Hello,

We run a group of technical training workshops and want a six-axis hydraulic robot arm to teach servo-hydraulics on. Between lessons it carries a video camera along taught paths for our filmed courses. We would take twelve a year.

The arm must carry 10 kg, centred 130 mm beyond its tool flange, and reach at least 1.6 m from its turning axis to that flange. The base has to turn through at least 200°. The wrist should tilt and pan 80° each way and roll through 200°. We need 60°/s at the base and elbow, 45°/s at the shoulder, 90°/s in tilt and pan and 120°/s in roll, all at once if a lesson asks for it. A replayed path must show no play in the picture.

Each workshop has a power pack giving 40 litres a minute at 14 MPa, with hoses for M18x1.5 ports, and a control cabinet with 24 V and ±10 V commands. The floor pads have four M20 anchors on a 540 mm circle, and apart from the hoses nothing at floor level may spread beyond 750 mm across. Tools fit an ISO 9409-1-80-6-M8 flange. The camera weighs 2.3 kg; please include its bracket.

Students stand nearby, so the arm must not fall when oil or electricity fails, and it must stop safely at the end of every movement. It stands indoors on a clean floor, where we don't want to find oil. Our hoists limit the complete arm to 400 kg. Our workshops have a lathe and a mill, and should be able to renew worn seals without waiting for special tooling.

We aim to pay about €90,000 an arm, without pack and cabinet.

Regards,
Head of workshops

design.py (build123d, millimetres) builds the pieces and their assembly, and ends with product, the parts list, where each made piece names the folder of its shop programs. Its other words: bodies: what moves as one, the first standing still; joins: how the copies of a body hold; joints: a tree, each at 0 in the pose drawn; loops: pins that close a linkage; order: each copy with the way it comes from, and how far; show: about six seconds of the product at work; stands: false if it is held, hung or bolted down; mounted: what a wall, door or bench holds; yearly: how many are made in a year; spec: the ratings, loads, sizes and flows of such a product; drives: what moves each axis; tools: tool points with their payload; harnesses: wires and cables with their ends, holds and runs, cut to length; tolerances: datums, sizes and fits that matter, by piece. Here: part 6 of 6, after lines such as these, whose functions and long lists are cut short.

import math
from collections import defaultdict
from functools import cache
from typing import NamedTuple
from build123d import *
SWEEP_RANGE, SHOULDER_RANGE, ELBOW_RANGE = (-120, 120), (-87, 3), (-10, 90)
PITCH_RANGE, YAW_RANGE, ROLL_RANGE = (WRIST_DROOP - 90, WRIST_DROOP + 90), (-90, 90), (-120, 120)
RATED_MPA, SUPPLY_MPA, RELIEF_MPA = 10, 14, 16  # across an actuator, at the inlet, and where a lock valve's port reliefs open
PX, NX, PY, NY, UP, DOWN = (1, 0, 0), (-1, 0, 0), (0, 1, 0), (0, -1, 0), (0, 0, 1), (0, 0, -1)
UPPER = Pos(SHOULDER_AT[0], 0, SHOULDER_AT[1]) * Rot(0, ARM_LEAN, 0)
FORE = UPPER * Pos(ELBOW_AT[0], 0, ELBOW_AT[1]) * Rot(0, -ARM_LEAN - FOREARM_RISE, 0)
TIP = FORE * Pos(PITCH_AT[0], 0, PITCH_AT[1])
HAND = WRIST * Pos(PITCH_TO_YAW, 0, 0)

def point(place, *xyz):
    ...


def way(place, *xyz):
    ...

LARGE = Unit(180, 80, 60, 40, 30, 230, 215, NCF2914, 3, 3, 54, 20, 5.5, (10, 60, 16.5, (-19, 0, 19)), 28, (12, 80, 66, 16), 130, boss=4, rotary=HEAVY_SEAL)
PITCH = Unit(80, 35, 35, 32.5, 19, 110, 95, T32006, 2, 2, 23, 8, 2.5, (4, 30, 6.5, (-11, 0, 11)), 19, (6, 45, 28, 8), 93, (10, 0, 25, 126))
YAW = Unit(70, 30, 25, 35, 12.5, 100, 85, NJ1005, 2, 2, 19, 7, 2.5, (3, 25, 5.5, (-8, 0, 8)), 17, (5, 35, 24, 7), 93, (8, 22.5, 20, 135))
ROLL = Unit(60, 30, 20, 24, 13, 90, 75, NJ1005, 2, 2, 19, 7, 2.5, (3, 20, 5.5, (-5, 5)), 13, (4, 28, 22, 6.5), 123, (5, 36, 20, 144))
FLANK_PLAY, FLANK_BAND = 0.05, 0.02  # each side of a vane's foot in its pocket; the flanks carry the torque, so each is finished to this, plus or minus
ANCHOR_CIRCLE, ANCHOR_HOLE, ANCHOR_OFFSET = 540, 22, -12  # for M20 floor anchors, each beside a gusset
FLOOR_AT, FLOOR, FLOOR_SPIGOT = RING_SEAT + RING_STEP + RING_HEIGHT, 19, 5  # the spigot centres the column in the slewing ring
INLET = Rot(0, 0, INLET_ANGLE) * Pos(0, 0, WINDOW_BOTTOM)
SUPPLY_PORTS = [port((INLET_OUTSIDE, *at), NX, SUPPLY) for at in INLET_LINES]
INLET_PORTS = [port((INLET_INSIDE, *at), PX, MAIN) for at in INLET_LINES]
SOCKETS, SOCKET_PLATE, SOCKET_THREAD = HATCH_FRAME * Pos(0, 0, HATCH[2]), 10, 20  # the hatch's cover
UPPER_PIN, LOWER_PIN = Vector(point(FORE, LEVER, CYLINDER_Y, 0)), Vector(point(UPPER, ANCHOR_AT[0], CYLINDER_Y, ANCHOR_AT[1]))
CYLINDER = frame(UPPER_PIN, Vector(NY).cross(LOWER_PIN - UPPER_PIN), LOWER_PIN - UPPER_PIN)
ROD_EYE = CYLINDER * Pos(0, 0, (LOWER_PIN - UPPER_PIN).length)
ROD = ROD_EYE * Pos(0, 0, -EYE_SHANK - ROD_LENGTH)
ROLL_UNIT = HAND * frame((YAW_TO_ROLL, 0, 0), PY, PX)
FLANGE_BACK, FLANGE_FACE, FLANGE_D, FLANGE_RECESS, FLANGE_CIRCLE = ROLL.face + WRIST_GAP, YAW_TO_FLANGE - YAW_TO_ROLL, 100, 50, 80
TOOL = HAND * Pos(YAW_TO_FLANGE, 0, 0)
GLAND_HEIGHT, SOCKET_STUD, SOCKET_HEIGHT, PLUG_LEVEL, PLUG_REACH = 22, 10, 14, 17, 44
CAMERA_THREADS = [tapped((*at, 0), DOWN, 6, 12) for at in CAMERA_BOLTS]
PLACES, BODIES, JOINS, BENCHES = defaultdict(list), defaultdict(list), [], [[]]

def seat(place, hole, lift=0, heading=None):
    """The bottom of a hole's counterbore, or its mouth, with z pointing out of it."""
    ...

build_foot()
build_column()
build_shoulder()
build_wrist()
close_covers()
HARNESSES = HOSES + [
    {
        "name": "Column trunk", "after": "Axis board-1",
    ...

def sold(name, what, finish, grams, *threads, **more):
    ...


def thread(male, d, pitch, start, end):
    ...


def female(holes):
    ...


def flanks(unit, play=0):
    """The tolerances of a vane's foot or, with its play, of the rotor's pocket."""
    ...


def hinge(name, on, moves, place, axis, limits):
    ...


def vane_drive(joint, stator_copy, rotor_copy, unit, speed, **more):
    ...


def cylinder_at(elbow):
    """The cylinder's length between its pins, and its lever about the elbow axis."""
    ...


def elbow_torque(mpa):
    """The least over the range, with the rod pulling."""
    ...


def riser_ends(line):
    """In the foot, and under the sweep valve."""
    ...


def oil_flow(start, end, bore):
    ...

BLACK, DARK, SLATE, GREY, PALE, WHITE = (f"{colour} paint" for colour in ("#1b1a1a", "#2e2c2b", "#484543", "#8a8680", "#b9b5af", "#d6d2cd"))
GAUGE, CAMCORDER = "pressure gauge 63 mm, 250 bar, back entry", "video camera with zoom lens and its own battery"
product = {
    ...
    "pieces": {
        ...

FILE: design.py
        **sold("Socket", "high-density circular panel socket, 37 pins, M20x1.5", "nickel", 45, thread(True, SOCKET_THREAD, 1.5, 0, -SOCKET_STUD)),
        **sold("Box socket", "high-density circular panel socket, 37 pins, M20x1.5, for a lock nut", "nickel", 45, thread(True, SOCKET_THREAD, 1.5, 0, -SOCKET_STUD), thread(True, 23, 1, SOCKET_HEIGHT, 4)),
        **sold("Socket nut", "lock nut M20x1.5 for a panel socket", "nickel", 8, thread(False, SOCKET_THREAD, 1.5, 0, 4)),
        **sold("Angled plug", "high-density circular right-angle plug, 37 pins, M23 coupling", "black plastic", 90, thread(False, 23, 1, 4, SOCKET_HEIGHT)),
        **sold("Camera", CAMCORDER, WHITE, 1700, *female(CAMERA_THREADS)),
        **sold("Lens", CAMCORDER, "black plastic", 600),
        **sold("Camera knob", CAMCORDER, "black plastic", 8),
    },
    "tolerances": {
        **{f"{size} vane": flanks(unit) for size, unit in (("Large", LARGE), ("Pitch", PITCH), ("Yaw", YAW), ("Roll", ROLL))},
        **{f"{axis} rotor": flanks(unit, FLANK_PLAY) for axis, unit in (("Sweep", LARGE), ("Shoulder", LARGE), ("Pitch", PITCH), ("Yaw", YAW), ("Roll", ROLL))},
        "together": [["Reaction hub", "Torque arm"]],
    },
    "bodies": dict(BODIES),
    "joins": JOINS,
    # The sweep runs through its cushions to stops 8 degrees past its range, the shoulder onto buffers 2 degrees past; a wrist vane meets its barrier, and the piston cap or gland, 2 to 3 degrees past.
    "joints": [
        hinge("sweep", "foot", "column", Pos(0, 0, FLOOR_AT), UP, SWEEP_RANGE),
        hinge("shoulder", "column", "upper arm", UPPER, NY, SHOULDER_RANGE),
        hinge("elbow", "upper arm", "forearm", FORE, NY, ELBOW_RANGE),
        hinge("pitch", "forearm", "pitch link", TIP, NY, PITCH_RANGE),
        hinge("yaw", "pitch link", "yaw frame", HAND, UP, YAW_RANGE),
        hinge("roll", "yaw frame", "tool", ROLL_UNIT, UP, ROLL_RANGE),
        hinge("rod eye", "upper arm", "rod", ROD_EYE, PY, (-5, 5)),  # it follows the elbow; both eyes are spherical bearings
        {"name": "stroke", "type": "slide", "on": "rod", "moves": "barrel", "at": point(ROD, 0, 0, 0), "axis": way(CYLINDER, *DOWN), "range": [cylinder_at(end)[0] - cylinder_at(0)[0] for end in ELBOW_RANGE]},
    ],
    "loops": [{"between": ["barrel", "forearm"], "at": tuple(UPPER_PIN), "axis": PY}],
    # At these speeds the axes take 12, 9, 9, 2, 1 and 1 L/min.
    "drives": [
        vane_drive("sweep", "Vane housing-1", "Sweep rotor-1", LARGE, 60, brake=True),
        vane_drive("shoulder", "Vane housing-2", "Shoulder rotor-1", LARGE, 45, brake=True),
        {"joint": "elbow", "by": ["Barrel-1", "Piston-1"], "rated": elbow_torque(RATED_MPA), "peak": elbow_torque(SUPPLY_MPA), "speed": 60, "brake": True},
        vane_drive("pitch", "Pitch stator-1", "Pitch rotor-1", PITCH, 90, brake=True),
        vane_drive("yaw", "Yaw stator-1", "Yaw rotor-1", YAW, 90, brake=True),
        vane_drive("roll", "Roll stator-1", "Roll rotor-1", ROLL, 120, brake=True),
    ],
    "tools": [{"on": "Tool flange-1", "at": point(TOOL, 130, 0, 0), "payload_kg": 10}],
    "harnesses": HARNESSES,
    "order": BENCHES[0],
    "show": [
        {"move": {"sweep": -50, "shoulder": -40, "elbow": 25, "pitch": 40, "yaw": 45}, "seconds": 1.5},
        {"move": {"sweep": 45, "shoulder": -65, "elbow": 45, "pitch": 45, "yaw": -50}, "seconds": 2.5},
        {"move": {"sweep": 10, "shoulder": -45, "elbow": 70, "pitch": -20, "yaw": 0, "roll": 100}, "seconds": 1.5},
        {"move": {"sweep": 0, "shoulder": 0, "elbow": 0, "pitch": 0, "roll": 0}, "seconds": 2},
    ],
    "stands": False,
    "mounted": ["Foot plate-1"],
    "spec": {
        "grams": 360000,
        "mates": [["Tool flange-1", f"PCD {FLANGE_CIRCLE}"], ["Foot plate-1", f"PCD {ANCHOR_CIRCLE}"], ["Inlet block-1", "M18x1.5"]],
        "loads": [{"in": copy, "bar": 10 * RELIEF_MPA} for copy in ("Vane housing-1", "Vane housing-2", "Barrel-1", "Pitch stator-1", "Yaw stator-1", "Roll stator-1")],
        "flows": [
            oil_flow(point(seat(INLET, SUPPLY_PORTS[0]), 0, 0, -20), point(seat(INLET, INLET_PORTS[0]), 0, 0, -20), 8),
            oil_flow(*riser_ends(0), 3),
            oil_flow(*riser_ends(1)[::-1], 3),
        ],
    },
}
